Machine shops and foundries with narrow-gauge track between their bays often have to take a load off one track and across open floor to the next. A crane or a forklift does this now, and the load waits for it. They need a ride-on, self-powered flatbed transfer cart that runs lengthwise on rails and sideways over the floor, and changes from one to the other by itself. One person drives it from a seat or by radio. It works indoors on dusty, damp concrete with no trailing cable. If power fails it must stop and hold, and two people must be able to put it back on the track and push it. It is craned between halls empty.

The track is 762 mm gauge, 15 kg/m rail. Rail heads lie flush with the floor, beside flangeways 45 mm wide and 35 mm deep. Joints step up to 1 mm.

| Target | Limit |
|---|---|
| Payload | 1,000 kg |
| Free deck | at least 1,200 x 1,000 mm |
| Deck height, either way of travel | at most 620 mm |
| Length x width | at most 2,500 x 1,400 mm |
| Mass, empty | at most 1,400 kg |
| Speed, loaded | rails 20, floor 12 m/min |
| Change of mode | within 20 s |
| Floor clearance, except the wheels it runs on | at least 30 mm |
| Stopping distance on rails | at most 0.3 m |
| Driving at full motor current | 2 h, recharged in 10 h |
| Screen before the driver's legs | at least 450 mm high, openings at most 25 mm |
| Volume | 20 a year |
| Works cost | EUR 16,000; special tooling EUR 3,000 in all |

The maker is a plant builder with saws, lathes, mills, sheet-metal and welding shops. Foundries, forges, moulders, grinders, heat treaters, printing bureaus and drive and hydraulics dealers are within reach.

## Design

**1. Where the tonne stands**

The driver needs the front, so the load sits toward the rear. I take its centre at 720 mm behind the cart's middle, the middle of four raised deck plates. With a 1,200 kg cart balanced about its middle:

- Rear rail axle, 825 mm back: 1,000 x (720 + 825)/1,650 + 600 = 1,536 kg, or 7.5 kN a wheel.
- Rear tyres, 605 mm back: 1,000 x (720 + 605)/1,210 + 600 = 1,695 kg, or 848 kg each. On uneven floor, with the cart on three tyres, one carries 1,100 kg, plus half the driver's weight.

**2. Two sets of wheels, and the tyres move**

One set of swivelling flanged wheels would stand on 20 mm wide flanges on concrete, and would still have to be lifted out of the flangeways to turn. So there are four flanged steel wheels for the track and four solid tyres at right angles to them.

Either set could move. Moving the rail axles would put sliding guides between frame and track, where the flanges have only 5 mm of play a side. The rail axles are therefore fixed, and each pair of tyres rides on a lifting carrier.

The stroke is 100 mm: 40 under the raised tyres, 20 for the flange, 40 under the flange when the tyres carry.

**3. Lifting 1.7 t at one end**

Screw jacks linked end to end would need shafts through the middle of the cart, which the battery fills. Hydraulics need only hoses past it. Each carrier has two 50 mm bore cylinders. The rear end lifts 1,695 - 110 = 1,585 kg, so pressure is 15,500 N / 3,927 mm² = 3.95 MPa, against 8 MPa relief.

- A twin pump gives each end 2 L/min: 33,300 mm³/s / 3,927 mm² = 8.5 mm/s, about 12 s a stroke. The valve stays open 3 s more, so both pistons reach their stops and the flow divider's error clears.
- Load-holding valves on the barrels keep the height if a hose fails. A hand pump sets the cart down without power.
- The cylinders stand in the plane of the tyres, so the cart's weight puts hardly any moment on the guides.

Profiled linear rails would need machined faces on a welded frame. Instead, 60 mm square posts slide in 90 mm box tubes on bronze screws, set to 0.2 mm play after welding. This takes up tube and weld errors, and the cost target favours it.

**4. Getting over joints and flangeways**

*Rails.* Starting against a 1 mm step, a 250 mm wheel has a lever of √(2 x 125 x 1 - 1) = 15.8 mm. 15.1 kN x 15.8 mm = 238 N m, plus 27 for rolling at 1%, makes 265 N m. A 1 kW, 1,500 rpm motor on a 51.3:1 helical reducer gives 6.4 x 51.3 x 0.93 = 305 N m at 29 rpm, or 23 m/min. The reducer's hollow shaft sits on the rear axle, so there is no chain to tension.

The 50 mm C45 axle runs in UCP210 pillow blocks about 90 mm inside the rail contact: 7,500 N x 90 mm / 10,700 mm³ = 63 MPa at the reducer's keyseat.

*Floor.* A 300 mm tyre climbing out of a 45 mm flangeway needs 848 x 9.81 N x 22.5 mm = 187 N m, plus 75 for rolling at 3%, together 262 N m. Each carrier has one 0.5 kW motor on a 100:1 worm reducer: 175 N m rated, 300 peak, 14 m/min. Both driven tyres are on the far side, 1,210 mm apart, so a speed difference trims the heading without steering gear.

Each tyre shaft runs in a 6209 and a 6208 bearing, 85.5 mm apart. With 1,100 kg on the tyre the 6209 sees 10.8 x 150/85.5 = 18.9 kN, close to its static rating but only while the cart stands on three.

**5. Room to take a tyre off**

Hub and shaft end 45 mm from the carrier, and the rim starts 15 mm from it. A tyre must slide 30 mm before it can leave sideways. The rail wheel's flange is 35 mm away, which fixes the 220 mm between tyre line and axle.

**6. A low deck over a tall battery**

Four 6 V, 180 Ah sealed lead-acid blocks stand in a folded tray under a flush hatch. Lithium would save mass, but the mass limit has room for 120 kg of lead, which costs less. The battery's height and the hatch's ribs put the deck 510 mm above the flange bottoms.

The hatch must carry the load too. A tonne on a 150 mm foot over one 45 x 45 x 3 rib gives 1.0 kN m / 6.3 cm³ = 160 MPa, before the 6 mm plate helps.

The raised plates stand 10 mm above the hatch. A load across both would stand uneven, and a flat one on the hatch would shut the battery's vents. Two 30 x 10 mm strips across the hatch bring the load level and keep the vents open. With them the hatch weighs 27 kg, and two people lift it by its two slots, since a lifting eye would have to be unscrewed under every flat load.

Two 60 x 120 x 6 beams, 1,940 mm long, are the frame's spine. With the payload mid-span they see 2.0 kN m / 60 cm³ = 34 MPa and sag about 0.6 mm. They are sized for stiffness, because the axle bearings hang from them, and the guides from the cross beams between them.

**7. The driver's end**

A perforated 3 mm guard on 20 mm tube stands 550 mm above the deck. The console is 124 mm wide and stands between the driver's knees. The seat is the lid of the control box, which saves a cabinet and keeps the rear deck clear.

**8. Stopping, and moving when dead**

Every drive motor has a spring-applied brake with a hand release. The rail brake's release operates a switch in the stop circuit, so nothing drives while it is locked off. Photoelectric sensors look along the track both ways. There is a stop button on the console, one on the tail and one on the handset.

**How it is made at 20 a year**

- Frame, guard and seat: S235 tube and plate, sawn, bent, laser-cut, folded and welded. No press tools.
- Shafts, hubs, housings: C45, turned, with ground seats.
- Rail wheels: 42CrMo4, sand-cast, turned and hardened to 330 HB. Eighty a year justify a pattern, the one special tool of any size.
- Bearing pads are tapped, and lugs reamed, after welding, so that axles and pins line up.
- Bought: motors, reducers, brakes, cylinders, power pack, tyres, batteries, controls.

**Cables and hoses**

The cylinder barrels are pinned to the frame, so no hose follows the lift. Each carrier's two motor cores and brake lead are clamped on frame and carrier, and only the loop between flexes.

**Assembly and service**

1. Weld the frame upside down on the deck, turn it, add guard, console and seat box, then ream, tap and paint.
2. Build each carrier complete but for its tyres, slide it into its sleeves, pin the cylinders, set the wear pads.
3. Bolt the wheelsets under the frame, then fit the tyres from the sides.
4. Fit power pack, hoses, charger and controls; battery last.
5. Fit seat, skirts and hatch. The skirts come off with six screws each.

**Check against the brief**

- Payload: met by calculation for frame and hatch with its centre on the cart's middle line and no further back than the middle of the raised plates; proof load to be tested. Not shown for the tyres and their 6209 bearings: 1,100 of a tyre's 1,200 kg leaves out the driver and any load off that line. Both must be worked out again from the weighed cart, and strengthened if they fall short.
- Free deck: met, 1,390 x 1,200 mm.
- Deck height: met, 500 mm over the raised plates on rails, 560 on tyres.
- Size: met, 2,245 x 1,252 mm over the lashing eyes.
- Mass: met by estimate, 1,200 kg; to be weighed.
- Speed: met, 23 and 14 m/min at rated motor speed.
- Joints and flangeways: at joints the torque is enough, 265 of 305 N m, but the grip isn't shown: a start against a step takes 265 / (15,100 x 0.125) = 0.14, and damp rails have yet to be measured. Flangeways aren't shown either, since 262 of 300 N m peak is tight and a worm reducer gives less from rest. It needs an efficiency of 262 x 0.55/300 = 0.48, and a worm that holds itself starts at under 0.5, so larger tyre drives have to be worked out before release.
- Power failure: holding met, as springs set the brakes and the barrels' valves keep the height; stopping on the floor to be tested.
- Change of mode: met, about 15 s.
- Clearance: met on rails, 40 mm; not shown on tyres, where squash and wear may take only 10 of the 40 mm. The tyre's maker must give the squash under load.
- Stopping: to be tested. At 0.15 grip on half the weight, 0.10 m plus 0.08 m of delay.
- Driving time: to be tested. If the 180 Ah blocks give 144 Ah at this rate and 80% of it is used, 115 Ah / 52 A for both tyre motors = 2.2 h, less the controls' share. Recharge at 25 A takes about 5 h plus the final stage, which has the other 5 h and is to be timed.
- Screen: met in front of the legs, 550 mm high with 20 mm holes; the side wings fall to 340 mm at their rear ends.
- Dead cart: met in part. Over the track the hand pump sets it down, and with the rail brake released two people push it; the effort is to be tested. Out on the floor it is missed: the 100:1 worms hold the driven tyres, so the cart needs a crane or forklift. Before release each tyre motor must get a shaft end through its brake for a hand crank, with crank and brake release both worked from the near side and the isolator off. The leads of motor and brake cross the crank's way, and the release lever lies 650 mm behind the near skirt, so a new route for the leads and a pull for the lever have to be worked out. The crank takes 262 N m / (100 x 0.55) = 4.8 N m, and more from rest, and 100 turns move the cart π x 0.3 = 0.94 m.
- Craning empty: to be tested. Four eyes are welded to rim and deck; if only two carry 1,200 kg, each takes 5.9 kN on upright slings. Slanting ones pull harder and sideways, so their least length has to be worked out.
- Seat or radio, no trailing cable: met, by key switch and battery.
- Dust and damp: not shown. The control box is sealed, but motors, brakes and console have no protection grade yet; grades or covers must be settled.
- Works cost and tooling: not costed; to be priced against EUR 16,000 and 3,000 before release. Lead-acid blocks, adjustable pads and untooled steelwork serve it.

Trade-offs I accept:

- The side pads sit at one height, so only the cylinders level a carrier across the cart.
- Feet that miss the hatch's strips stand 10 mm lower than those on the raised plates. A load too short for both strips goes between them, where there are 320 mm.

One more must change before release:

- Sensing obstacles sideways is missed; there the driver watches, and finds the track by eye. Each long side must get a pressure-sensitive edge in the stop circuit, deep enough for the stopping distance on the floor, which is still to be measured. The edge's depth, its relay and its place clear of the far skirt's openings have to be worked out from that; the width limit leaves 700 - 580 = 120 mm outside each skirt.

The model that follows doesn't yet have the side edges, the cranks or larger tyre drives.

design.py (build123d, millimetres) builds the pieces and their assembly, and ends with product, the parts list, where each made piece names the folder of its shop programs. Its other words: bodies: what moves as one, the first standing still; joins: how the copies of a body hold; joints: a tree, each at 0 in the pose drawn; stops: copies that meet at the end of a range; loops: pins that close a linkage; couples: gears, screws, belts and cables; rolls: how it runs on the floor; cables: drawn only; order: each copy with the way it comes from, and how far; show: about six seconds of the product at work; along: threaded on before the wire is fixed; carries: the load of its use; yearly: how many are made in a year; spec: the ratings, loads, sizes and flows of such a product; drives: what moves each axis; tools: tool points with their payload. Part 1 of 5:

FILE: design.py
"""Rail and road transfer cart, 1 t: steel wheels along the track, lifting tyres across it."""
from math import atan, cos, degrees, dist, radians, sin, tan

from build123d import *


ENDS = SIDES = (-1, 1)  # front and rear; near and far
CORNERS = [(e, s) for e in ENDS for s in SIDES]
SHEET, PLATE, LUG_T = 3, 6, 10
BEND_R = 3
LEAD_IN = 1
CLEAR = {3: 3.4, 4: 4.5, 5: 5.5, 6: 6.6, 8: 9, 10: 11, 12: 13.5, 16: 17.5}  # ISO 273 clearance holes
SINK_D = 13.5  # countersink for ISO 10642 M6

# Deck
DECK_Z, DECK_HALF = 510, 600
DECK_FRONT, DECK_CORNER, DECK_REAR, CORNER_ANGLE = -1180, -975, 1025, 52
FRONT_HALF = DECK_HALF - (DECK_CORNER - DECK_FRONT) * tan(radians(CORNER_ANGLE))
UNDER_DECK = DECK_Z - PLATE
RIM = (45, 45, 3)  # box tubes: width, height, wall
RIM_Z = UNDER_DECK - RIM[1]
PAD_L, PAD_W, PAD_T, PAD_XS, PAD_Y = 175, 500, 10, (575, 865), 348
BAY_X, BAY_L = 40, 470  # battery bay
HATCH_L, HATCH_W, HATCH_R, HATCH_GAP = 500, 800, 40, 1  # flush lid of the bay, 27 kg with its ribs and strips
HATCH_RIB_YS, HATCH_RIB_L, RIB_PLAY = (-180, 0, 180), BAY_L - 4, 3  # they span the bay, into notches of the tray
HATCH_SLOT, HATCH_SLOT_Y = (50, 24), 365  # for two fingers or a hook
HATCH_STRIP, HATCH_STRIP_X = (30, 700, PAD_T), 175  # as high as the deck pads, and clear of slots, vents and screws
VENT, VENTS = (64, 10), [(e * 205, s * 120) for e, s in CORNERS]  # 25 cm2 at the top of the bay, clear of the batteries

# Wheel positions
AXLE_X = 825
GAUGE = 762  # 2 ft 6 in track
TYRE_X, TYRE_Y, TYRE_Z = 605, 400, 165
LIFT_UP, LIFT_DOWN = 45, 55

# Frame
LONG, LONG_Y = (60, 120, 6), 310
LONG_Z = UNDER_DECK - LONG[1]
HATCH_SCREWS = [(e * 220, s * LONG_Y) for e, s in CORNERS]
CROSS = (100, 50, 5)
CROSS_Z, CROSS_L = UNDER_DECK - CROSS[1], 2 * LONG_Y - LONG[0]
BAY_BEAM_XS = [BAY_X + e * (BAY_L + CROSS[0]) / 2 for e in ENDS]
CROSS_XS = (-AXLE_X, -TYRE_X, *BAY_BEAM_XS, TYRE_X, AXLE_X)
OUTRIGGER_L = DECK_HALF - RIM[0] - LONG_Y - LONG[0] / 2
LEDGE_L = BAY_L + CROSS[0] - RIM[0]
RIB_BACK = -960
LONG_L = DECK_REAR - RIM[0] - RIB_BACK
SEAT_PAD = (220, 76, 16)
TRAY_T, TRAY_Z, TRAY_W, TRAY_LIP, TONGUE_W, TONGUE_Z = 6, 160, 1120, 100, 540, 490
TRAY_FLOOR = TRAY_Z + TRAY_T
CONDUIT_D, CONDUIT_WALL, CONDUIT_L = 48.3, 2.6, 700
CONDUIT_Y, CONDUIT_Z = LONG_Y + (LONG[0] + CONDUIT_D) / 2, 430
CONDUIT_BORE = CONDUIT_D - 2 * CONDUIT_WALL
LOOM_CLIP_XS, FRONT_CLIP_XS, FRONT_CLIP_Z, CLIP_W = (500, 635, 790, 900), (-700, -880), 425, 15
LEAD_TAB, LEAD_REACH, LEAD_SCREW_X = (66, 30, PLATE), 55, 38  # carries a clamp at each end of a carrier's loop of leads; reach and screw are measured from its weld
LEAD_CLAMP, LEAD_CLAMP_AT, LOOP_BELLY = (13, 2), (-30, 220), (-160, 190)  # DIN 3016 clip (bore, band with its rubber); y and z of the carrier's clamp and of the loop's lowest point
GROMMET_HOLE, GROMMET_WALL, GROMMET_LIP = 50, 3, 2
TONGUE_HOLE = (-215, 420)  # y, z

# Skirts, nose and tail
SKIRT_Y, SKIRT_TOP, SKIRT_LOW, SKIRT_STEP_Z, STEP_FRONT, STEP_REAR = 580, 458, 152, 233, -925, 910
SKIRT_IN = SKIRT_Y - SHEET
NOTCH_W, NOTCH_Z, NOTCH_R, STEP_R = 100, 330, 18, 15
NOSE_X, NOSE_Z, NOSE_ANGLE = -1175, 281, 45
TAIL_X, TAIL_Z, TAIL_ANGLE = 1065, 285, 20
HANGER_X, HANGER_W, HANGER_SCREW_Z = 448, 40, 326
NOSE_SCREWS, TAIL_SCREWS = [(-992, 435), (-1150, 285)], [(993, 435), (1045, 285)]
SKIRT_SCREWS = [*NOSE_SCREWS, *[(e * HANGER_X, HANGER_SCREW_Z) for e in ENDS], *TAIL_SCREWS]
SLOPE_T, CHEEK_BACK, CHEEK_FOOT = 5, 900, 60
EYE_XS, EYE_SLOT, EYE_Y, EYE_R, EYE_HOLE = (-HANGER_X, 562), (28, 54), 603, 23, 22
EYE_Z = RIM_Z - EYE_R
EYE_T, EYE_EDGE, EYE_ROOT, EYE_PLAY = 12, 2, (60, 20), 1  # the root reaches in under the deck
RATING, RATING_AT = (120, 80, 1), (15, 347)
RATING_RIVETS = [(i * 53, j * 33) for i in (-1, 1) for j in (-1, 1)]
WINDOW_W, WINDOW_ZS = 240, (384, 445)  # in nose and tail, for the obstacle sensors
WINDOW_BUFFER = (20, 12)  # black strip at each side of the nose's window: width, height
PUMP_SLOT, HAND_HOLE, HAND_HOLE_X = (110, 30), (100, 64), 110  # in the far skirt, for the hand pump's lever and the valves' overrides
SENSOR, SENSOR_SCREW_Y, SENSOR_LEAD, SENSOR_LENS = (50, 150, 24), 62, 10, (26, 48)
SENSOR_XS, SENSOR_Z, SENSOR_MARGIN = (-975, 990), 412, 5  # they stand upright and look level along the track
TAIL_FITTING_YS, TAIL_FITTING_UP = (180, -180, -470), 125  # stop button, lamp and mains inlet
EARTH_Y, EARTH_STUD_L, CORD_D, CORD_DROP = -525, 12, 8, 8

# Guard
GUARD_D, GUARD_WALL, GUARD_BEND, GUARD_H, GUARD_SLOPE = 20, 3, 30, 540, 33
GUARD_INSET = GUARD_D / 2 + 2  # from the edge of the deck, which leaves a land for the weld
HOLE_D, HOLE_PITCH, COLUMN_PITCH, HOLE_LOW, WING_FIRST = 20, 48, 40, 41, 37
WING_COLUMNS, FRONT_COLUMNS = (10, 9, 9, 8, 8, 7, 7), 15

# Console
CONSOLE_FRONT, CONSOLE_BACK = DECK_FRONT + GUARD_INSET + SHEET / 2, -828
CONSOLE_W = 124  # it stands between the driver's knees
CONSOLE_Z, CONSOLE_BACK_H, CONSOLE_SLOPE, CONSOLE_FLANGE = 790, 104, 10, 30
CONSOLE_L = CONSOLE_BACK - CONSOLE_FRONT
PANEL_L = CONSOLE_L / cos(radians(CONSOLE_SLOPE))
PANEL_SCREWS = [(x, y) for x in (-18, 18 - PANEL_L) for y in (-40, 40)]
CONSOLE_POST, CONSOLE_POST_X, CONSOLE_WAY, CONSOLE_END_T = (50, 50, 3), -932, 24, 4
CLINCH = (8.7, 2, 6.4, 0.9)  # M5 clinch nut: body and shank, across and high
PANEL_HOLE, PANEL_NOTCH, DEVICE_LUG = 22.3, (1.8, 3.2), (1.5, 3, 2.5)  # IEC 60947-5-1 hole, its notch (deep, wide), and the lug that keeps a device from turning in it
CONTROLS = {"Joystick": (-230, 0), "Key switch": (-295, 0), "Road button": (-120, -28), "Rail button": (-120, 28), "Reset button": (-172, 28), "Stop button": (-172, -28)}
DEVICE_DEPTH = 45
METER_D, METER_PLAY, METER_BEZEL, METER_NUT, METER_AT = 52, 0.5, (58, 4), (64, 8), (-72, 0)  # battery gauge
STRIP, STRIP_X, STRIP_SCREW_X = (160, 24, 18), -1055, 72
RECEIVER, RECEIVER_AT, RECEIVER_SCREW = (120, 70, 36), (-1120, 866), 68
HANDSET, HANDSET_Z = (150, 60, 34), 700

# Seat
BOX_FRONT, BOX_BACK, SEAT_W, BOX_H = -640, -415, 800, 260
SEAT_Z = DECK_Z + BOX_H
SEAT_TUBE, SEAT_FRONT, SEAT_BACK, BACK_H, BACK_LEAN = (30, 30, 3), -650, -375, 280, 2
SEAT_RAIL_L = SEAT_BACK - SEAT_FRONT - SEAT_TUBE[0]
SEAT_INSIDE = SEAT_W - 2 * SEAT_TUBE[0]
SEAT_BAR_X = BOX_BACK - 10
PAN_L = SEAT_BAR_X - SEAT_FRONT - 1.5 * SEAT_TUBE[0]
BACK_BAR_UP, BACK_SHEET_L, SEAT_SHEET = 250, 200, 4
CUSHION_L, CUSHION_W, CUSHION_R, CUSHION_EDGE = 240, 790, 20, 10
BOARD_T, FOAM_T, COVER_T = 12, 10, 1
CUSHION_SCREWS = [(i * 50, j * 300) for i in (-1, 1) for j in (-1, 1)]
CUSHION_X, CUSHION_UP = SEAT_FRONT + CUSHION_L / 2, 165
VALANCE_H = 42
HINGE_OFF, HINGE_R, HINGE_PIN, HINGE_NOSE, HINGE_PLAY, SEAT_OPEN = 10, 9, 8, 22, 1, 90  # the seat is the lid of the control box
SEAL_W, SEAL_T, SEAL_GAP = 10, 5, 3.5  # soft foam, which the locked seat squeezes by 30%
HINGE_AT = (BOX_FRONT - HINGE_OFF, SEAT_Z - HINGE_OFF)
HINGE_Y = SEAT_W / 2 - 5
# The gas spring gives 30 N m against the shut seat's 38, and lifts it from 14 degrees on.
# With the seat on its open stop the pins stand STRUT_L apart, so the spring goes in and comes out unloaded; its screwed eyes take up the welding's 2 mm
STRUT_FOOT, STRUT_HEAD, STRUT_Y = (-612, 550), (-595, 722), 370
STRUT_L, STRUT_STROKE, STRUT_D, STRUT_BORE, STRUT_ROD, STRUT_NECK, STRUT_END, STRUT_EYE_W = 265, 100, 18, 14, 8, 15, 10, 7.6
LOCK_Y, LOCK_Z, LOCK_L, LOCK_HEAD, LOCK_PLUG, LOCK_TURN = 150, 725, 18, (28, 5), 14, 90  # quarter-turn lock of the seat
LOCK_FLATS, LOCK_FLAT_PLAY = 20, 0.2  # it sits in a double-D hole
HOOK_T, HOOK_W, HOOK_REACH, HOOK_PLAY, KEEPER_W, KEEPER_TOE = 4, 9, 25, 0.3, 16, (9, 8)

# Wheelsets
TREAD_D, FLANGE_D, TREAD_W, FLANGE_T, WHEEL_BOSS, WHEEL_BOSS_D = 250, 290, 70, 20, 6, 90
AXLE_Z, GAUGE_PLAY = FLANGE_D / 2, 5
WHEEL_Y = GAUGE / 2 - GAUGE_PLAY - FLANGE_T - WHEEL_BOSS
WHEEL_W = WHEEL_BOSS + FLANGE_T + TREAD_W
DISH_D, DISH_DEPTH = 212, 14
CAP_D, CAP_PCD, CAP_BOLTS, CAP_TAP = 145, 120, 6, 18
AXLE_D, WHEEL_SEAT, WHEEL_SEAT_L, WHEEL_PRESS = 50, 45, 80, 0.07
AXLE_KEY, TYRE_KEY = (14, 9, 5.5), (10, 8, 5)  # DIN 6885 keys (width, height, depth in the shaft)
WHEEL_KEY_L, REDUCER_KEY_L, KEY_TOP_PLAY = 63, 90, 0.3
BLOCK_H, BLOCK_L, BLOCK_W, BLOCK_FOOT, BLOCK_BOLTS, BLOCK_SLOT = 57.2, 206, 60, 21, 159, (23, 20)  # UCP210 pillow blocks
INSERT_D, INSERT_OUT, INSERT_IN, INSERT_SCREW = 63, 19, 33, 26
AXLE_SPACER, AXLE_SPACER_L = (63, 6), WHEEL_Y - LONG_Y - INSERT_OUT  # tube that leads the flange's thrust into the bearing
PAD_Z = AXLE_Z + BLOCK_H
PEDESTAL_L = LONG_Z - PAD_Z - SEAT_PAD[2]

# Rail reducer; its stages from the axle upward are (radius of wheel, of pinion, place along the axle)
STAGES = ((60, 16, 24), (37, 10, -2), (37, 10, -28))
GEAR_W, LAYSHAFT_D = 22, 16
SHAFT_XS = [sum(w + p for w, p, _ in STAGES[:k]) for k in range(4)]
REDUCER_Y, REDUCER_W, REDUCER_R, REDUCER_TOP_R, REDUCER_FACE = 120, 120, 72, 50, 88
QUILL_L, FLANGE_TAP = 46, 16
SLEEVE_D, SLEEVE_OUT, SLEEVE_SCREW = 68, 85, 74
BUSH_D = 36

# Motors on IEC B5 flanges, and their brakes
RAIL_BRAKE = dict(d=102, pcd=90, length=42, disc=76, disc_t=7, plate_t=6, screw=5, screw_l=50, lever=116)  # size 08
TYRE_BRAKE = dict(d=87, pcd=72, length=36, disc=60, disc_t=6, plate_t=5, screw=4, screw_l=45, lever=107)  # size 06
RAIL_MOTOR = dict(d=130, length=220, flange=200, flange_t=12, pcd=165, screw=10, pilot=130, shaft=19, shaft_l=40, key=6, brake=RAIL_BRAKE)
TYRE_MOTOR = dict(d=104, length=190, flange=160, flange_t=10, pcd=130, screw=8, pilot=110, shaft=14, shaft_l=30, key=5, brake=TYRE_BRAKE)
BRAKE_AIR, YOKE_W = 0.3, 14
RELEASE_SWITCH, RELEASE_ANGLE = (28, 20, 14), 140  # on the back of the rail brake, over the yoke of its hand release
TAIL_SHAFT, TAIL_SHAFT_L, TERMINAL_BOX, GLAND_Y, BRAKE_TAP = 12, 22, (30, 56, 60), 13, 12

# Lift. Only its two cylinders level a carrier across the cart: the posts have side pads at one height, and rock on them.
# That lets the strokes differ by 7.8, where the divider errs by 5 at most, and each stroke ends on the pistons' stops, which clears the error
GUIDE_X, GUIDE_Y, SLEEVE, POST = 610, 100, (90, 90, 8), (60, 60, 6)  # 7 of room a side for the tubes' tolerance, seam and weld pull
SLEEVE_Z, POST_Z, POST_L, WEAR_UPS = 165, 100, 305, (25, 165)
WEAR_D, WEAR_PITCH, WEAR_L, WEAR_EDGE, WEAR_KEY = 24, 1.5, 27, 1.5, 10
WEAR_PLAY, WEAR_ACCESS = 0.2, 26  # the pads are backed off while the carrier goes in, then set to this play and locked
CYLINDER_Y, TOP_PIN_Z, LOW_PIN_Z = 200, 425, 120
BORE, ROD, BARREL_D, PISTON_L, CAP_L, GLAND_L, EYE_NECK = 50, 28, 60, 25, 15, 35, 30
CYLINDER_EYE, EYE_W, EYE_LEAD_IN, PORT_DROP, HOLDING_VALVE = (50, 19), 40, 2, 62, (34, 60, 40)
EYE_BALL, EYE_RACE, EYE_COLLAR = 29, (35, 12), 25  # ISO 12240-1 GE20 in each eye: sphere, outer ring, and the collars that make it up to EYE_W
PORT_PITCH, NIPPLE = 34, (19, 8, 13, 14)  # G1/4 adapters: across flats, hexagon's height, thread, length
PIN_D, PIN_PLAY, PIN_HEAD, PIN_TIP = 20, 0.1, (28, 5), 16
PIN_CLIP, HINGE_CLIP, WASHER_16 = (12, 23, 1.3), (6, 12, 0.7), (30, 17, 3)  # DIN 6799: groove, outside, thickness; ISO 7089
FORK_GAP = EYE_W + 1
FORK_W = FORK_GAP + 2 * LUG_T
TOP_LUG_W, TOP_LUG_R, LOW_LUG_R, LOW_LUG_H = 70, 26, 30, 90
CARRIER_X, CARRIER_T, CARRIER_H, SHELF_W, SHELF_T = 550, 20, 150, 110, 15
SWITCH_EARLY, SWITCH_GAP, SWITCH_L, SWITCH_PLATE_X, SWITCH_PLATE_H = 5, 2, 60, 580, 130
SWITCH_SIDE, SWITCH_SET, SWITCH_HOLE = 4, 6, 12.5  # a switch sees the carrier's edge 4 beside its axis, and is set 6 up or down in its slot
SWITCH_ZS = [TYRE_Z + CARRIER_H / 2 + SWITCH_SIDE + lift for lift in (SWITCH_EARLY - LIFT_DOWN, LIFT_UP - SWITCH_EARLY)]

# Tyre hubs, measured outward from the carrier's outer face. Hub and shaft end 45 from it, so that a tyre slides 33 toward the rail wheel and out sideways
BIG_BALL, BALL = (45, 85, 19, 57), (40, 80, 18, 53)  # 6209 by the tyre and 6208 behind: bore, outside, width, over the inner ring
BALL_PRESS, BALL_SLIDE, END_FLOAT = 0.015, 0.02, 0.2  # m5 on the shaft, H7 in the housing
HOUSING_D, HOUSING_L, SPIGOT_D, SHOULDER_BORE, HOUSING_PCD, RECESS = 140, 88, 96, 73, 115, 4
SPIGOT_PLAY, HOUSING_TAP = 0.15, 20
HOUSING_BACK = -CARRIER_T - HOUSING_L
BALL_BACK = HOUSING_BACK + RECESS
SPACER_L, SPACER_PLAY = -BIG_BALL[2] - BALL_BACK - BALL[2], 0.2
HUB_SEAT, HUB_PRESS, SHAFT_HEAD, STUB_D, STUB_PLAY, STUB_TAP = 48, 0.06, (58, 5), 35, 0.05, 28
HUB_KEY_L, HUB_KEY_AT, WORM_KEY_L = 32, 21, 80
HUB_L, HUB_D, HUB_PILOT, HUB_FLANGE_D, HUB_FLANGE_T, TIE_ACCESS = 40, 80, 94, 170, 14, 15
WHEEL_PCD, WHEEL_BOLTS, HUB_WASHER, LOCK_WASHER = 140, 6, (50, 10), (19.5, 13, 2)
END_COVER_T, END_COVER_BORE, END_COVER_FLOOR = 22, 66, 4
WORM_W, WORM_CENTRES, WORM_FACE, WORM_RATIO, WORM_R, WORM_SLEEVE, WORM_SLEEVE_L, WORM_SPIGOT = 112, 75, 112, 100, 14, 50, 120, (95, 3.5)  # NMRV 075
WORM_AT = HOUSING_BACK - WORM_W / 2

# Tyres
TYRE_D, TYRE_W, TREAD_DEPTH, TREAD_BLOCKS, TREAD_GROOVE, TREAD_ZIG, SHOULDER_R = 300, 80, 6, 30, 3, 6, 9
TYRE_BORE, RIM_BARREL, RIM_DISC, RIM_LIP = 220, 6, 8, 5

# Battery, hydraulics and controls
BATTERY, BATTERY_X, BATTERY_Y, POLE_AT, POLE_H = (180, 260, 245), 97.5, 130, (60, 95), 18
BATTERY_TOP = TRAY_FLOOR + BATTERY[2]
STOP_ANGLE, STOP_L, ROW_BAR, ROW_BAR_L = (25, 25, 3), 300, 15, 200
LINING, STOP_GAP = (20, 4), 3  # sponge, squeezed by a quarter
ROW_BAR_SCREWS = [(0, s * 70) for s in SIDES]
CLAMP, CLAMP_L, TIE_Y, TIE_L = (60, 10), 340, 130, 290
POLE_D, POLE_FUSE = 20, (92, 34, 30)
PACK_AT, PACK_BOLT, PACK_AXIS, PACK_PORT_Z, PACK_PORT_YS = (15, 460), 41, 98, 197, (-PORT_PITCH, 0)
MANIFOLD, SUBPLATE, SOLENOID_AT, HAND_PUMP = (80, 120, 172), (60, 100, 45), (68, 110), (32, 30, 130)
VALVE, VALVE_YS, COIL_D, COIL_L = (66, 46, 44), (-25, 25), 36, 45  # CETOP 3
VALVE_Z = MANIFOLD[2] + SUBPLATE[2] + VALVE[2] / 2
CHARGER, CHARGER_Y, CHARGER_BOLT, CHARGER_POLES = (280, 170, 100), -470, 152, [(e * 120, 60) for e in ENDS]
DIVIDER, DIVIDER_Z, DIVIDER_SCREW_Y = (2 * PORT_PITCH, 5 * PORT_PITCH, 50), 420, 12
DIVIDER_OUT_YS, DIVIDER_IN = (PORT_PITCH, 2 * PORT_PITCH), (PORT_PITCH / 2, 1.5 * PORT_PITCH)
MOUNT, MOUNT_T, MOUNT_X, MOUNT_GAP = (150, 754), 5, -556, 8
MOUNT_Z = DECK_Z + MOUNT_GAP + MOUNT_T
MOUNT_SCREWS = [(x, y) for x in (-20, 62) for y in (-365, 365)]
WAY_X, WAY_YS = -450, (-368, TONGUE_HOLE[0], 0, 368)  # cable ways through the deck
CONTROLLER, CONTROLLER_YS, CONTROLLER_SCREW, CONTROLLER_POLES = (120, 78, 52), (-185, -103, -21), 67, [(x, 20) for x in (-45, -15, 15, 45)]
SOCKET, SOCKET_AT = (24, 12, 8), (30, -22)  # a controller's signal socket
CONTACTOR, CONTACTOR_Y, CONTACTOR_SCREW = (76, 56, 66), -255, 47
FUSE, FUSE_Y, FUSE_SCREW, FUSE_FEED, FUSE_WAYS = (116, 58, 34), -321, 67, (30, 15), [(x, -15) for x in (-45, -15, 15, 45)]
ISOLATOR, ISOLATOR_AT, ISOLATOR_STUD, ISOLATOR_NECK = (56, 44), (-490, 705), 16, 12
ISOLATOR_PEG, ISOLATOR_PEG_X = 5, 20  # takes the switching torque
STUD_D, STUD_H, STUD_X = 10, 12, 24
DIN_Y, DIN_L, DIN_SCREW, DIN_H = 130, 212, 99, 7.5
PLC, PLC_Y, BREAKER, BREAKER_Y = (90, 72, 58), 177, (82, 36, 68), 56
TERMINALS, TERMINALS_Y, RELAY, RELAY_Y = (80, 40, 56), 95, (100, 22.5, 115), 128
PCB, PCB_Y, PCB_POST = (140, 110, 1.6), 295, 10
PCB_OUT_XS, PCB_PLUG_Y, PCB_IN_X, PCB_SUPPLY_X, PCB_PLUG_H = [15 * k for k in range(-3, 4)], 38, -22, 42, 12
PCB_HOLES = [(i * 65, j * 50) for i in (-1, 0, 1) for j in (-1, 1)]

UPRIGHT = (Align.CENTER, Align.CENTER, Align.MIN)
HANGING = (Align.CENTER, Align.CENTER, Align.MAX)


def tand(angle):
    return tan(radians(angle))


def polar(pcd, count, start=0):
    return [(pcd / 2 * cos(radians(start + k * 360 / count)), pcd / 2 * sin(radians(start + k * 360 / count))) for k in range(count)]


def frame(origin, x=(1, 0, 0), z=(0, 0, 1)):
    return Plane(origin=origin, x_dir=x, z_dir=z).location


def outline(corners):
    """A polygon through (x, y) or (x, y, corner radius)."""
    with BuildSketch() as sketch:
        with BuildLine():
            Polyline(*[c[:2] for c in corners], close=True)
        make_face()
        for x, y, r in [c for c in corners if len(c) > 2]:
            fillet(sketch.vertices().sort_by_distance((x, y, 0))[0], r)
    face = sketch.face()
    return Sketch([face if face.normal_at().Z > 0 else -face])


def inward(path, by):
    """The open polyline that lies to the left of path."""
    ways = [(Vector(q) - Vector(p)).normalized() for p, q in zip(path, path[1:])]
    lefts = [Vector(-w.Y, w.X) for w in ways]
    return [tuple(Vector(p) + (a + b) * (by / (1 + a.dot(b))))[:2] for p, a, b in zip(path, [lefts[0], *lefts], [*lefts, lefts[-1]])]


def folded_section(path, t, r):
    """The section of a sheet whose outer face follows path, turning left at each bend."""
    inner = inward(path, t)
    return outline([path[0], *[(*p, r + t) for p in path[1:-1]], path[-1], inner[-1], *[(*p, r) for p in inner[-2:0:-1]], inner[0]])


def half_section(corners):
    """(radius, z) corners, ready to revolve about Z."""
    return Plane.XZ * outline(corners)


def box_radius(section):
    return 1.5 * section[2]


def box_tube(section, length, start=(0, 0), end=(0, 0)):
    """Box tube along X from 0 to length; each end is sawn at (mitre, bevel)."""
    w, h, wall = section
    with BuildPart() as tube:
        with BuildSketch(Plane.YZ.offset(-w - h)):
            RectangleRounded(w, h, box_radius(section))
            RectangleRounded(w - 2 * wall, h - 2 * wall, box_radius(section) - wall, mode=Mode.SUBTRACT)
        extrude(amount=length + 2 * (w + h))
        for x, (mitre, bevel), keep in ((0, start, Keep.TOP), (length, end, Keep.BOTTOM)):
            split(bisect_by=Plane((x, 0, 0), z_dir=(1, -tand(mitre), -tand(bevel))), keep=keep)
    return tube.part


def ring(outside, inside, height):
    with BuildPart() as part:
        with BuildSketch():
            Circle(outside / 2)
            Circle(inside / 2, mode=Mode.SUBTRACT)
        extrude(amount=height)
    return part.part


def keyed_bore(d, key_w, reach):
    """A bore with its keyway toward +X."""
    with BuildSketch() as sketch:
        Circle(d / 2)
        Rectangle(reach, key_w, align=(Align.MIN, Align.CENTER))
    return sketch.sketch


def panel_hole(d=PANEL_HOLE):
    return keyed_bore(d, PANEL_NOTCH[1], d / 2 + PANEL_NOTCH[0])


def double_d(d, flats):
    with BuildSketch() as sketch:
        Circle(d / 2)
        Rectangle(2 * d, flats, mode=Mode.INTERSECT)
    return sketch.sketch


def key_reach(d, key):
    return d / 2 - key[2] + key[1] + KEY_TOP_PLAY


def key_seat(d, key, length, at):
    """The floor of a keyseat on the +X side of a shaft along Z."""
    with BuildSketch(Plane((d / 2 - key[2], 0, at), x_dir=(0, 0, 1), z_dir=(1, 0, 0))) as sketch:
        SlotOverall(length, key[0])
    return sketch.sketch


def deck_corners(inset):
    """Front, corner and rear of the deck's near edge, set in by inset."""
    return [(DECK_FRONT + inset, inset * tand(45 - CORNER_ANGLE / 2) - FRONT_HALF), (DECK_CORNER + inset * tand(CORNER_ANGLE / 2), inset - DECK_HALF), (DECK_REAR - inset, inset - DECK_HALF)]


# ---- Frame ----
RIM_LINE = deck_corners(RIM[0] / 2)
RIB_X = RIB_BACK - RIM[0] / 2
RIB_HALF = DECK_HALF - RIM[0] - (deck_corners(RIM[0])[1][0] - RIB_X) * tand(CORNER_ANGLE)
FRONT_MITRE, CORNER_MITRE, BACK_MITRE = 45 - CORNER_ANGLE / 2, CORNER_ANGLE / 2, (90 - BACK_LEAN) / 2

# Sawn lengths: section, length, and (mitre, bevel) at start and end
TUBES = {
    "Long beam": (LONG, LONG_L),
    "Cross beam": (CROSS, CROSS_L),
    "Outrigger": (RIM, OUTRIGGER_L),
    "Pedestal": (LONG, PEDESTAL_L),
    "Guide sleeve": (SLEEVE, CROSS_Z - SLEEVE_Z),
    "Guide post": (POST, POST_L),
    "Side rim": (RIM, dist(*RIM_LINE[1:]), (CORNER_MITRE, 0), (-45, 0)),
    "Corner rim": (RIM, dist(*RIM_LINE[:2]), (FRONT_MITRE, 0), (-CORNER_MITRE, 0)),
    "Front rim": (RIM, -2 * RIM_LINE[0][1], (FRONT_MITRE, 0), (-FRONT_MITRE, 0)),
    "Rear rim": (RIM, -2 * RIM_LINE[2][1], (45, 0), (-45, 0)),
    "Front rib": (RIM, 2 * RIB_HALF, (CORNER_ANGLE, 0), (-CORNER_ANGLE, 0)),
    "Console post": (CONSOLE_POST, CONSOLE_Z - DECK_Z),
    "Near seat rail": (SEAT_TUBE, SEAT_RAIL_L, (45, 0), (0, -BACK_MITRE)),
    "Far seat rail": (SEAT_TUBE, SEAT_RAIL_L, (-45, 0), (0, -BACK_MITRE)),
    "Seat front": (SEAT_TUBE, SEAT_W - SEAT_TUBE[0], (45, 0), (-45, 0)),
    "Seat bar": (SEAT_TUBE, SEAT_INSIDE),
    "Back post": (SEAT_TUBE, BACK_H, (0, BACK_MITRE), (0, 0)),
    "Ledge": (RIM, LEDGE_L),
    "Hatch rib": (RIM, HATCH_RIB_L),
}


LONG_TAPS = [(BAY_X + x - RIB_BACK, 0, LONG[1] / 2) for x, y in HATCH_SCREWS if y > 0]


def make_long_beam():
    """Its top is tapped for the hatch."""
    with BuildPart() as part:
        add(box_tube(*TUBES["Long beam"]))
        with Locations(*LONG_TAPS):
            Cylinder(3, LONG[2], align=HANGING, mode=Mode.SUBTRACT)
    return part.part


def make_cross_beam():
    return box_tube(*TUBES["Cross beam"])


def make_ledge():
    """Carries the edges of hatch and deck between two outriggers."""
    return box_tube(*TUBES["Ledge"])


def make_outrigger():
    return box_tube(*TUBES["Outrigger"])


def make_side_rim():
    return box_tube(*TUBES["Side rim"])


def make_corner_rim():
    return box_tube(*TUBES["Corner rim"])


def make_front_rim():
    return box_tube(*TUBES["Front rim"])


def make_rear_rim():
    return box_tube(*TUBES["Rear rim"])


def make_front_rib():
    return box_tube(*TUBES["Front rib"])


def make_pedestal():
    return box_tube(*TUBES["Pedestal"])


WEAR_SEATS = [Rot(turn, 0, 0) * Pos(x, 0, SLEEVE[1] / 2) for turn, ups in ((0, WEAR_UPS), (-90, WEAR_UPS[:1]), (180, WEAR_UPS)) for x in ups]


def make_guide_sleeve():
    """Tapped for two wear pads in front, two behind, and one toward its neighbour."""
    with BuildPart() as part:
        add(box_tube(*TUBES["Guide sleeve"]))
        with Locations(*WEAR_SEATS):
            Cylinder(WEAR_D / 2, SLEEVE[2], align=HANGING, mode=Mode.SUBTRACT)
    return part.part


def make_conduit():
    return ring(CONDUIT_D, CONDUIT_BORE, CONDUIT_L)


PAD_PLACES = [(x, s * PAD_Y) for x in PAD_XS for s in SIDES]
DECK_TAPS = {6: [(MOUNT_X + x, y) for x, y in MOUNT_SCREWS]}


def make_deck():
    near = deck_corners(0)
    with BuildPart() as part:
        with BuildSketch():
            add(outline([*near, *[(x, -y) for x, y in near[::-1]]]))
            with Locations((BAY_X, 0)):
                RectangleRounded(HATCH_L + 2 * HATCH_GAP, HATCH_W + 2 * HATCH_GAP, HATCH_R + HATCH_GAP, mode=Mode.SUBTRACT)
            with Locations(*[(WAY_X, y) for y in WAY_YS]):
                Circle(GROMMET_HOLE / 2, mode=Mode.SUBTRACT)
            with Locations((CONSOLE_POST_X, 0)):
                Circle(CONSOLE_WAY / 2, mode=Mode.SUBTRACT)
            for d, places in DECK_TAPS.items():
                with Locations(*places):
                    Circle(d / 2, mode=Mode.SUBTRACT)
        extrude(amount=PLATE)
    return part.part


def make_hatch():
    """It is lifted by its slots, so that nothing stands above its strips."""
    with BuildPart() as part:
        with BuildSketch():
            RectangleRounded(HATCH_L, HATCH_W, HATCH_R)
            with Locations(*[(0, s * HATCH_SLOT_Y) for s in SIDES]):
                SlotOverall(*HATCH_SLOT, mode=Mode.SUBTRACT)
            with Locations(*VENTS):
                SlotOverall(*VENT, rotation=90, mode=Mode.SUBTRACT)
        extrude(amount=PLATE)
        with Locations(*[(x, y, PLATE) for x, y in HATCH_SCREWS]):
            CounterSinkHole(CLEAR[6] / 2, SINK_D / 2, counter_sink_angle=90)
    return part.part


def make_hatch_rib():
    return box_tube(*TUBES["Hatch rib"])


def make_hatch_strip():
    """Brings a load level with the deck pads, and keeps the vents open under it."""
    with BuildPart() as part:
        Box(*HATCH_STRIP, align=UPRIGHT)
    return part.part


LEAD_TAPS = {6: [(LEAD_SCREW_X, 0)]}


def make_lead_tab():
    """Welded on at x = 0."""
    length, width, t = LEAD_TAB
    with BuildPart() as part:
        with BuildSketch():
            add(outline([(0, -width / 2), (length, -width / 2, 8), (length, width / 2, 8), (0, width / 2)]))
            with Locations(*LEAD_TAPS[6]):
                Circle(3, mode=Mode.SUBTRACT)
        extrude(amount=t)
    return part.part


def make_deck_pad():
    with BuildPart() as part:
        with BuildSketch():
            RectangleRounded(PAD_L, PAD_W, 3)
        extrude(amount=PAD_T)
    return part.part


def make_bearing_pad():
    with BuildPart() as part:
        with BuildSketch():
            RectangleRounded(*SEAT_PAD[:2], 8)
            with GridLocations(BLOCK_BOLTS, 0, 2, 1):
                Circle(8, mode=Mode.SUBTRACT)
        extrude(amount=SEAT_PAD[2])
    return part.part


def make_top_lug():
    rise = CROSS_Z - TOP_PIN_Z
    with BuildPart() as part:
        with BuildSketch():
            add(outline([(-TOP_LUG_W / 2, rise), (-TOP_LUG_W / 2, -TOP_LUG_R, TOP_LUG_R), (TOP_LUG_W / 2, -TOP_LUG_R, TOP_LUG_R), (TOP_LUG_W / 2, rise)]))
            Circle(PIN_D / 2, mode=Mode.SUBTRACT)
        extrude(amount=LUG_T)
    return part.part


def make_switch_plate():
    with BuildPart() as part:
        with BuildSketch():
            Rectangle(2 * GUIDE_Y - SLEEVE[0], SWITCH_PLATE_H)
            with GridLocations(0, SWITCH_ZS[1] - SWITCH_ZS[0], 1, 2):
                SlotCenterToCenter(2 * SWITCH_SET, SWITCH_HOLE, rotation=90, mode=Mode.SUBTRACT)
        extrude(amount=PLATE)
    return part.part


TRAY_PATH = [(-BAY_L / 2, TONGUE_Z - TRAY_Z), (-BAY_L / 2, 0), (BAY_L / 2, 0), (BAY_L / 2, TONGUE_Z - TRAY_Z)]
TRAY_BEND = 6
PACK_BOLTS = [(PACK_AT[0] - BAY_X, PACK_AT[1] + s * PACK_BOLT) for s in SIDES]
CHARGER_BOLTS = [(e * CHARGER_BOLT, CHARGER_Y) for e in ENDS]
DIVIDER_TAPS = [(s * DIVIDER_SCREW_Y, DIVIDER_Z - TRAY_Z) for s in SIDES]


def make_tray():
    """Battery tray: its two tongues hang from the cross beams of the bay, its wings carry power pack and charger."""
    with BuildPart() as part:
        extrude(Plane.XZ * folded_section(TRAY_PATH, TRAY_T, TRAY_BEND), amount=TRAY_W / 2, both=True)
        with BuildSketch(Plane.YZ):
            for s in SIDES:
                add(outline([(s * TONGUE_W / 2, TRAY_LIP, 20), (s * TRAY_W, TRAY_LIP), (s * TRAY_W, TONGUE_Z), (s * TONGUE_W / 2, TONGUE_Z)]))
            with Locations((TONGUE_HOLE[0], TONGUE_HOLE[1] - TRAY_Z)):
                Circle(GROMMET_HOLE / 2)
            with Locations(*DIVIDER_TAPS):
                Circle(3)
            with Locations(*[(y, RIM_MID - TRAY_Z) for y in HATCH_RIB_YS]):
                RectangleRounded(RIM[0] + 2 * RIB_PLAY, RIM[1] + 2 * RIB_PLAY, 6)
        extrude(amount=BAY_L, both=True, mode=Mode.SUBTRACT)
        with BuildSketch():
            with Locations(*PACK_BOLTS, *[(0, s * TIE_Y) for s in SIDES]):
                Circle(CLEAR[10] / 2)
            with Locations(*ROW_BAR_SCREWS):
                Circle(CLEAR[6] / 2)
            with Locations(*CHARGER_BOLTS):
                Circle(3)
        extrude(amount=TRAY_T, mode=Mode.SUBTRACT)
    return part.part


# ---- Skirts, nose and tail. Outlines are in the cart's X and Z ----
def nose_x(z):
    return NOSE_X + (z - NOSE_Z) * tand(NOSE_ANGLE)


def tail_x(z):
    return TAIL_X - (z - TAIL_Z) * tand(TAIL_ANGLE)


NOSE_L, TAIL_L = (RIM_Z - NOSE_Z) / cos(radians(NOSE_ANGLE)), (RIM_Z - TAIL_Z) / cos(radians(TAIL_ANGLE))
# Outer faces of the slopes: X runs up the slope from its foot
NOSE_FACE = frame((NOSE_X, 0, NOSE_Z), (tand(NOSE_ANGLE), 0, 1), (-1, 0, tand(NOSE_ANGLE)))
TAIL_FACE = frame((TAIL_X, 0, TAIL_Z), (-tand(TAIL_ANGLE), 0, 1), (1, 0, tand(TAIL_ANGLE)))
SENSOR_PLACES = [frame((x, 0, SENSOR_Z), (0, 0, 1), (e, 0, 0)) for e, x in zip(ENDS, SENSOR_XS)]
SENSOR_TAPS = {5: [(0, s * SENSOR_SCREW_Y) for s in SIDES]}
TAIL_FITTINGS = [TAIL_FACE * Pos(TAIL_FITTING_UP, -y) for y in TAIL_FITTING_YS]
EARTH = TAIL_FACE * Pos(TAIL_FITTING_UP, -EARTH_Y, -SLOPE_T)


def window_ends(foot_z, angle):
    return [(z - foot_z) / cos(radians(angle)) for z in WINDOW_ZS]


def slope_plate(length, foot_z, angle, fittings=()):
    low, high = window_ends(foot_z, angle)
    with BuildPart() as part:
        with BuildSketch():
            Rectangle(length, 2 * SKIRT_IN, align=(Align.MIN, Align.CENTER))
            with Locations(((low + high) / 2, 0)):
                RectangleRounded(high - low, WINDOW_W, 6, mode=Mode.SUBTRACT)
            for place in fittings:
                with Locations(place):
                    add(panel_hole(), mode=Mode.SUBTRACT)
        extrude(amount=SLOPE_T)
    return part.part


def make_nose():
    return slope_plate(NOSE_L, NOSE_Z, NOSE_ANGLE)


NOSE_WINDOW = window_ends(NOSE_Z, NOSE_ANGLE)


def make_window_buffer():
    with BuildPart() as part:
        Box(NOSE_WINDOW[1] - NOSE_WINDOW[0], *WINDOW_BUFFER, align=(Align.MIN, Align.CENTER, Align.MIN))
        fillet(part.edges().filter_by(Axis.X).group_by(Axis.Z)[-1], 3)
    return part.part


def make_tail():
    return slope_plate(TAIL_L, TAIL_Z, TAIL_ANGLE, [(TAIL_FITTING_UP, -y) for y in TAIL_FITTING_YS])


def make_sensor_plate():
    """Hangs from the frame behind a window; X points up."""
    top, low, half = RIM_Z - SENSOR_Z, -SENSOR[0] / 2 - SENSOR_MARGIN, SENSOR[1] / 2 + SENSOR_MARGIN
    with BuildPart() as part:
        with BuildSketch():
            add(outline([(top, half), (low, half, 8), (low, -half, 8), (top, -half)]))
            Circle(SENSOR_LEAD / 2, mode=Mode.SUBTRACT)
            with Locations(*SENSOR_TAPS[5]):
                Circle(2.5, mode=Mode.SUBTRACT)
        extrude(amount=SLOPE_T)
    return part.part


def cheek(e, edge_x, foot_z, angle, screws):
    """Side plate behind the skirt that carries nose or tail."""
    low, back = SKIRT_STEP_Z + 5, e * SLOPE_T / cos(radians(angle))
    tip = edge_x(foot_z) - back
    with BuildPart() as part:
        with BuildSketch():
            add(outline([(tip, low, 3), (tip, foot_z), (edge_x(RIM_Z) - back, RIM_Z), (e * CHEEK_BACK, RIM_Z), (e * CHEEK_BACK, RIM_Z - CHEEK_FOOT, 10), (tip - e * CHEEK_FOOT, low, 10)]))
            with Locations(*screws):
                Circle(4, mode=Mode.SUBTRACT)
        extrude(amount=LUG_T)
    return part.part


def make_nose_cheek():
    return cheek(-1, nose_x, NOSE_Z, NOSE_ANGLE, NOSE_SCREWS)


def make_tail_cheek():
    return cheek(1, tail_x, TAIL_Z, TAIL_ANGLE, TAIL_SCREWS)


HANGER_TAPS = {8: [(0, HANGER_SCREW_Z - RIM_Z)]}


def make_hanger():
    """Forked, to pass a lashing eye."""
    drop = HANGER_SCREW_Z - RIM_Z - HANGER_W / 2
    with BuildPart() as part:
        with BuildSketch():
            add(outline([(-HANGER_W / 2, 0), (-HANGER_W / 2, drop, 8), (HANGER_W / 2, drop, 8), (HANGER_W / 2, 0)]))
            RectangleRounded(EYE_T + 2 * EYE_PLAY, 4 * (EYE_R + EYE_PLAY), 2, mode=Mode.SUBTRACT)
            with Locations(*HANGER_TAPS[8]):
                Circle(4, mode=Mode.SUBTRACT)
        extrude(amount=LUG_T)
    return part.part


def make_lashing_eye():
    """Welded round the side rim and to the deck, for lashing and for the crane. X points outward."""
    rim, deck = DECK_HALF - RIM[0] - EYE_Y, UNDER_DECK - EYE_Z
    with BuildPart() as part:
        with BuildSketch():
            Circle(EYE_R)
            add(outline([(0, -EYE_R), (0, EYE_R), (rim, EYE_R), (rim, deck), (rim - EYE_ROOT[0], deck), (rim - EYE_ROOT[0], deck - EYE_ROOT[1], 10), (rim - EYE_ROOT[1], -EYE_R, 20)]))
            Circle(EYE_HOLE / 2, mode=Mode.SUBTRACT)
        extrude(amount=EYE_T)
        chamfer([edge for edge in part.edges().filter_by(GeomType.CIRCLE) if edge.is_closed], EYE_EDGE)
    return part.part


def skirt(rivets=(), service=False):
    notches = [c for e in ENDS for a, b in [(e * TYRE_X - NOTCH_W / 2, e * TYRE_X + NOTCH_W / 2)] for c in ((a, SKIRT_LOW, STEP_R), (a, NOTCH_Z, NOTCH_R), (b, NOTCH_Z, NOTCH_R), (b, SKIRT_LOW, STEP_R))]
    slots = [c for x in EYE_XS[::-1] for a, b, z in [(x + EYE_SLOT[0] / 2, x - EYE_SLOT[0] / 2, EYE_Z - EYE_SLOT[1] / 2)] for c in ((a, SKIRT_TOP), (a, z, 12), (b, z, 12), (b, SKIRT_TOP))]
    with BuildPart() as part:
        with BuildSketch():
            add(outline([(nose_x(SKIRT_TOP), SKIRT_TOP), (NOSE_X, NOSE_Z, 3), (NOSE_X, SKIRT_STEP_Z, 3), (STEP_FRONT, SKIRT_STEP_Z, STEP_R), (STEP_FRONT, SKIRT_LOW, STEP_R), *notches,
                         (STEP_REAR, SKIRT_LOW, STEP_R), (STEP_REAR, SKIRT_STEP_Z, STEP_R), (TAIL_X, SKIRT_STEP_Z, 3), (TAIL_X, TAIL_Z, 3), (tail_x(SKIRT_TOP), SKIRT_TOP), *slots]))
            with Locations(*SKIRT_SCREWS):
                Circle(CLEAR[8] / 2, mode=Mode.SUBTRACT)
            for x, z in rivets:
                with Locations((RATING_AT[0] + x, RATING_AT[1] + z)):
                    Circle(1.6, mode=Mode.SUBTRACT)
            if service:
                with Locations((PACK_AT[0], TRAY_FLOOR + HAND_PUMP[2])):
                    SlotOverall(*PUMP_SLOT, rotation=90, mode=Mode.SUBTRACT)
                with Locations(*[(PACK_AT[0] + e * HAND_HOLE_X, TRAY_FLOOR + VALVE_Z) for e in ENDS]):
                    RectangleRounded(*HAND_HOLE, STEP_R, mode=Mode.SUBTRACT)
        extrude(amount=SHEET)
    return part.part


def make_near_skirt():
    return skirt(RATING_RIVETS)


def make_far_skirt():
    return skirt(service=True)


def make_rating_plate():
    with BuildPart() as part:
        with BuildSketch():
            RectangleRounded(*RATING[:2], 6)
            with Locations(*RATING_RIVETS):
                Circle(1.6, mode=Mode.SUBTRACT)
        extrude(amount=RATING[2])
    return part.part


# ---- Guard ----
GUARD_FRONT, GUARD_END = deck_corners(GUARD_INSET)[:2]
WING_L = dist(GUARD_FRONT, GUARD_END)
WING_H = GUARD_H - WING_L * tand(GUARD_SLOPE)
GUARD_HALF_PATH = [(*GUARD_END, 0), (*GUARD_END, WING_H), (*GUARD_FRONT, GUARD_H)]
GUARD_PATH = [*GUARD_HALF_PATH, *[(x, -y, z) for x, y, z in GUARD_HALF_PATH[::-1]]]
POST_MITRE = degrees(atan(tand(GUARD_SLOPE) / cos(radians(CORNER_ANGLE))))
GUARD_POST_L = GUARD_H - GUARD_D / 2 / cos(radians(POST_MITRE))


def hole_column(x, k, count):
    return [(x, HOLE_LOW + (k % 2 / 2 + row) * HOLE_PITCH) for row in range(count)]


def make_guard_rail():
    with BuildPart() as part:
        with BuildLine() as path:
            FilletPolyline(*GUARD_PATH, radius=GUARD_BEND)
        with BuildSketch(Plane(GUARD_PATH[0])):
            Circle(GUARD_D / 2)
            Circle(GUARD_D / 2 - GUARD_WALL, mode=Mode.SUBTRACT)
        sweep(path=path.wire())
    return part.part


def make_guard_post():
    with BuildPart() as part:
        add(ring(GUARD_D, GUARD_D - 2 * GUARD_WALL, GUARD_H + GUARD_D))
        split(bisect_by=Plane((0, 0, GUARD_POST_L), z_dir=(tand(POST_MITRE), 0, 1)), keep=Keep.BOTTOM)
    return part.part


def make_guard_wing():
    r = GUARD_D / 2
    top = GUARD_H - r / cos(radians(GUARD_SLOPE))
    with BuildPart() as part:
        with BuildSketch():
            add(outline([(r, 0), (WING_L - r, 0), (WING_L - r, top - (WING_L - r) * tand(GUARD_SLOPE), GUARD_BEND - r), (r, top - r * tand(GUARD_SLOPE), 2)]))
            with Locations(*[p for k, count in enumerate(WING_COLUMNS) for p in hole_column(WING_FIRST + k * COLUMN_PITCH, k, count)]):
                Circle(HOLE_D / 2, mode=Mode.SUBTRACT)
        extrude(amount=SHEET)
    return part.part


def make_guard_front():
    half, top = -GUARD_FRONT[1] - GUARD_D / 2, GUARD_H - GUARD_D / 2
    with BuildPart() as part:
        with BuildSketch():
            add(outline([(-half, 0), (half, 0), (half, top, 4), (-half, top, 4)]))
            with Locations(*[p for k in range(FRONT_COLUMNS) for p in hole_column((k - FRONT_COLUMNS // 2) * COLUMN_PITCH, k, WING_COLUMNS[0])]):
                Circle(HOLE_D / 2, mode=Mode.SUBTRACT)
        extrude(amount=SHEET)
    return part.part


# ---- Console. Its origin is the lower rear edge ----
def console_top(x):
    return CONSOLE_BACK_H - x * tand(CONSOLE_SLOPE)


CONSOLE_PATH = [(x, console_top(x)) for x in (CONSOLE_FLANGE - CONSOLE_L, -CONSOLE_L)] + [(-CONSOLE_L, 0), (0, 0)] + [(x, console_top(x)) for x in (0, -CONSOLE_FLANGE)]
CONSOLE_TOP = Pos(0, 0, CONSOLE_BACK_H) * Rot(0, CONSOLE_SLOPE, 0)
STRIP_TAPS = [(STRIP_X - CONSOLE_BACK + e * STRIP_SCREW_X, 0) for e in ENDS]
RECEIVER_HOLE = (RECEIVER_AT[0] - CONSOLE_BACK, RECEIVER_AT[1] - CONSOLE_Z)
RECEIVER_TAPS = [(RECEIVER_HOLE[0], RECEIVER_HOLE[1] + e * RECEIVER_SCREW) for e in ENDS]

def make_console_body():
    with BuildPart() as part:
        extrude(Plane.XZ * folded_section(CONSOLE_PATH, SHEET, BEND_R), amount=CONSOLE_W / 2 - CONSOLE_END_T, both=True)
        with BuildSketch():
            with Locations((CONSOLE_POST_X - CONSOLE_BACK, 0)):
                Circle(CONSOLE_WAY / 2)
            with Locations(*STRIP_TAPS):
                Circle(1.5)
        extrude(amount=SHEET, mode=Mode.SUBTRACT)
        with BuildSketch(CONSOLE_TOP):
            with Locations(*PANEL_SCREWS):
                Circle(CLINCH[2] / 2)
        extrude(amount=-SHEET, mode=Mode.SUBTRACT)
    return part.part


def console_end(receiver):
    """Reaches down to the deck, and so braces the guard."""
    foot, heel = DECK_Z - CONSOLE_Z, CONSOLE_POST_X + CONSOLE_POST[0] / 2 - CONSOLE_BACK
    with BuildPart() as part:
        with BuildSketch():
            add(outline([(*CONSOLE_PATH[1], BEND_R + SHEET), (-CONSOLE_L, foot), (heel, foot), *[(*p, BEND_R + SHEET) for p in CONSOLE_PATH[3:5]]]))
            if receiver:
                with Locations(RECEIVER_HOLE):
                    Circle(SENSOR_LEAD / 2, mode=Mode.SUBTRACT)
                with Locations(*RECEIVER_TAPS):
                    Circle(2, mode=Mode.SUBTRACT)
        extrude(amount=CONSOLE_END_T)
    return part.part


def make_near_console_end():
    return console_end(False)


def make_far_console_end():
    return console_end(True)


def make_console_panel():
    with BuildPart() as part:
        with BuildSketch():
            with Locations((1 - PANEL_L / 2, 0)):
                RectangleRounded(PANEL_L - 2, CONSOLE_W, 5)
            with Locations(*PANEL_SCREWS):
                Circle(CLEAR[5] / 2, mode=Mode.SUBTRACT)
            with Locations(*CONTROLS.values()):
                add(panel_hole(), mode=Mode.SUBTRACT)
            with Locations(METER_AT):
                add(panel_hole(METER_D + METER_PLAY), mode=Mode.SUBTRACT)
        extrude(amount=SHEET)
    return part.part


def make_console_post():
    return box_tube(*TUBES["Console post"])


# ---- Seat ----
BOX_L = BOX_BACK - BOX_FRONT - PLATE
BOX_PATH = [(-BOX_L, -SEAT_W / 2), (0, -SEAT_W / 2), (0, SEAT_W / 2), (-BOX_L, SEAT_W / 2)]
LOCK = frame((BOX_BACK, LOCK_Y, LOCK_Z), (0, 0, 1), (1, 0, 0))
ISOLATOR_PLACE = frame((ISOLATOR_AT[0], SEAT_W / 2, ISOLATOR_AT[1]), (0, 0, 1), (0, 1, 0))


def make_seat_box():
    with BuildPart() as part:
        extrude(folded_section(BOX_PATH, SHEET, BEND_R), amount=BOX_H)
        with BuildSketch(Pos(-BOX_BACK, 0, -DECK_Z) * LOCK):
            add(double_d(PANEL_HOLE, LOCK_FLATS + LOCK_FLAT_PLAY))
        extrude(amount=-SHEET, mode=Mode.SUBTRACT)
        with BuildSketch(Pos(-BOX_BACK, 0, -DECK_Z) * ISOLATOR_PLACE):
            Circle(PANEL_HOLE / 2)
            with Locations((ISOLATOR_PEG_X, 0)):
                Circle(CLEAR[ISOLATOR_PEG] / 2)
        extrude(amount=-SHEET, mode=Mode.SUBTRACT)
    return part.part


def make_box_front():
    """Carries the seat's hinges and takes the open seat's weight."""
    with BuildPart() as part:
        Box(SEAT_W, BOX_H, PLATE, align=UPRIGHT)
    return part.part


def box_frame(t):
    """A narrow frame that lies against the inside of the seat box."""
    half = SEAT_W / 2 - SHEET
    with BuildPart() as part:
        with BuildSketch():
            add(outline([(-BOX_L, -half), (-SHEET, -half, BEND_R), (-SHEET, half, BEND_R), (-BOX_L, half)]))
            with Locations((-(BOX_L + SHEET) / 2, 0)):
                RectangleRounded(BOX_L - SHEET - 2 * SEAL_W, 2 * (half - SEAL_W), BEND_R, mode=Mode.SUBTRACT)
        extrude(amount=t)
    return part.part


def make_seal_flange():
    return box_frame(SHEET)


def make_lid_seal():
    return box_frame(SEAL_T)


def make_near_seat_rail():
    return box_tube(*TUBES["Near seat rail"])


def make_far_seat_rail():
    return box_tube(*TUBES["Far seat rail"])


def make_seat_front():
    return box_tube(*TUBES["Seat front"])


def make_seat_bar():
    return box_tube(*TUBES["Seat bar"])


def make_back_post():
    return box_tube(*TUBES["Back post"])


def seat_sheet(length, cushion_at):
    with BuildPart() as part:
        with BuildSketch():
            Rectangle(length, SEAT_INSIDE, align=(Align.MIN, Align.CENTER))
            with Locations(*[(cushion_at + x, y) for x, y in CUSHION_SCREWS]):
                Circle(CLEAR[4] / 2, mode=Mode.SUBTRACT)
        extrude(amount=SEAT_SHEET)
    return part.part


PAN_X = SEAT_FRONT + SEAT_TUBE[0]
BACK_SHEET_UP = BACK_BAR_UP - SEAT_TUBE[0] / 2 - BACK_SHEET_L


def make_seat_pan():
    return seat_sheet(PAN_L, CUSHION_X - PAN_X)


def make_back_sheet():
    return seat_sheet(BACK_SHEET_L, CUSHION_UP - BACK_SHEET_UP)


def pin_lug(reach):
    """Its foot lies at x = reach."""
    with BuildPart() as part:
        with BuildSketch():
            Circle(HINGE_R)
            Rectangle(reach, 2 * HINGE_R, align=(Align.MIN, Align.CENTER))
            Circle(HINGE_PIN / 2, mode=Mode.SUBTRACT)
        extrude(amount=PLATE)
    return part.part


def make_box_lug():
    return pin_lug(HINGE_OFF)


def make_foot_lug():
    return pin_lug(STRUT_FOOT[0] - BOX_FRONT - PLATE)


def make_head_lug():
    return pin_lug(SEAT_Z - STRUT_HEAD[1])


def strut_eye(way):
    """An eye about Y, with its neck toward way along Z."""
    with BuildPart() as part:
        with BuildSketch(Plane.XZ):
            Circle(HINGE_R - 1)
            with Locations((0, way * STRUT_NECK / 2)):
                Rectangle(STRUT_ROD, STRUT_NECK)
            Circle(HINGE_PIN / 2, mode=Mode.SUBTRACT)
        extrude(amount=STRUT_EYE_W / 2, both=True)
    return part.part


STRUT_CHAMBER = (-STRUT_NECK - STRUT_END, -STRUT_NECK - 2 * STRUT_END - STRUT_STROKE)


def make_gas_spring_tube():
    """Hangs from its eye."""
    top, low = STRUT_CHAMBER
    r, end, guide = STRUT_D / 2, low - STRUT_END, STRUT_ROD / 2 + 0.05
    with BuildPart() as part:
        revolve(half_section([(0, -STRUT_NECK), (r, -STRUT_NECK, 2), (r, end, 2), (guide, end), (guide, low), (STRUT_BORE / 2, low), (STRUT_BORE / 2, top), (0, top)]))
        add(strut_eye(-1))
    return part.part


def make_gas_spring_rod():
    """Stands on its eye."""
    piston, r = STRUT_L + STRUT_CHAMBER[1], STRUT_BORE / 2 - 0.05
    with BuildPart() as part:
        revolve(half_section([(0, STRUT_NECK), (STRUT_ROD / 2, STRUT_NECK), (STRUT_ROD / 2, piston), (r, piston), (r, piston + STRUT_END), (0, piston + STRUT_END)]))
        add(strut_eye(1))
    return part.part


def make_lock_case():
    (across, high), bore = LOCK_HEAD, LOCK_PLUG / 2 + 0.05
    with BuildPart() as part:
        revolve(half_section([(bore, -LOCK_L), (11, -LOCK_L), (11, 0), (across / 2, 0), (across / 2, high, 2), (bore + 2, high), (bore + 2, high - 2), (bore, high - 2)]))
        with Locations(*[(0, s * (LOCK_FLATS + across) / 2) for s in SIDES]):
            Box(across, across, LOCK_L, align=HANGING, mode=Mode.SUBTRACT)
    return part.part


LOCK_BACK, LOCK_SQUARE = -LOCK_L - 1, 8


def make_lock_plug():
    r, high = LOCK_PLUG / 2, LOCK_HEAD[1]
    with BuildPart() as part:
        revolve(half_section([(0, LOCK_BACK), (r, LOCK_BACK), (r, high - 1.9), (r + 2, high - 1.9), (r + 2, high), (0, high)]))
        with Locations((0, 0, LOCK_BACK)):
            Box(LOCK_SQUARE, LOCK_SQUARE, HOOK_T, align=HANGING)
        with Locations((0, 0, high)):
            Box(8, 2, LOCK_L, align=HANGING, mode=Mode.SUBTRACT)  # keyway
    return part.part


def make_lock_hook():
    """Sits on the plug's square and lies over the keeper's toe. X points up."""
    under, arm = HOOK_REACH + HOOK_PLAY, -PLATE
    with BuildPart() as part:
        with BuildSketch(Plane.XY.offset(LOCK_BACK)):
            Circle(HOOK_W)
            add(outline([(0, arm), (0, arm - HOOK_W, 4), (under + HOOK_W, arm - HOOK_W, 6), (under + HOOK_W, HOOK_W, 4), (under + 2, HOOK_W), (under, PLATE / 2), (under, arm, 1)]))
            Rectangle(LOCK_SQUARE, LOCK_SQUARE, mode=Mode.SUBTRACT)
        extrude(amount=-HOOK_T)
    return part.part


KEEPER_AT = (SEAT_BAR_X - SEAT_TUBE[0] / 2, LOCK_Z + HOOK_REACH)
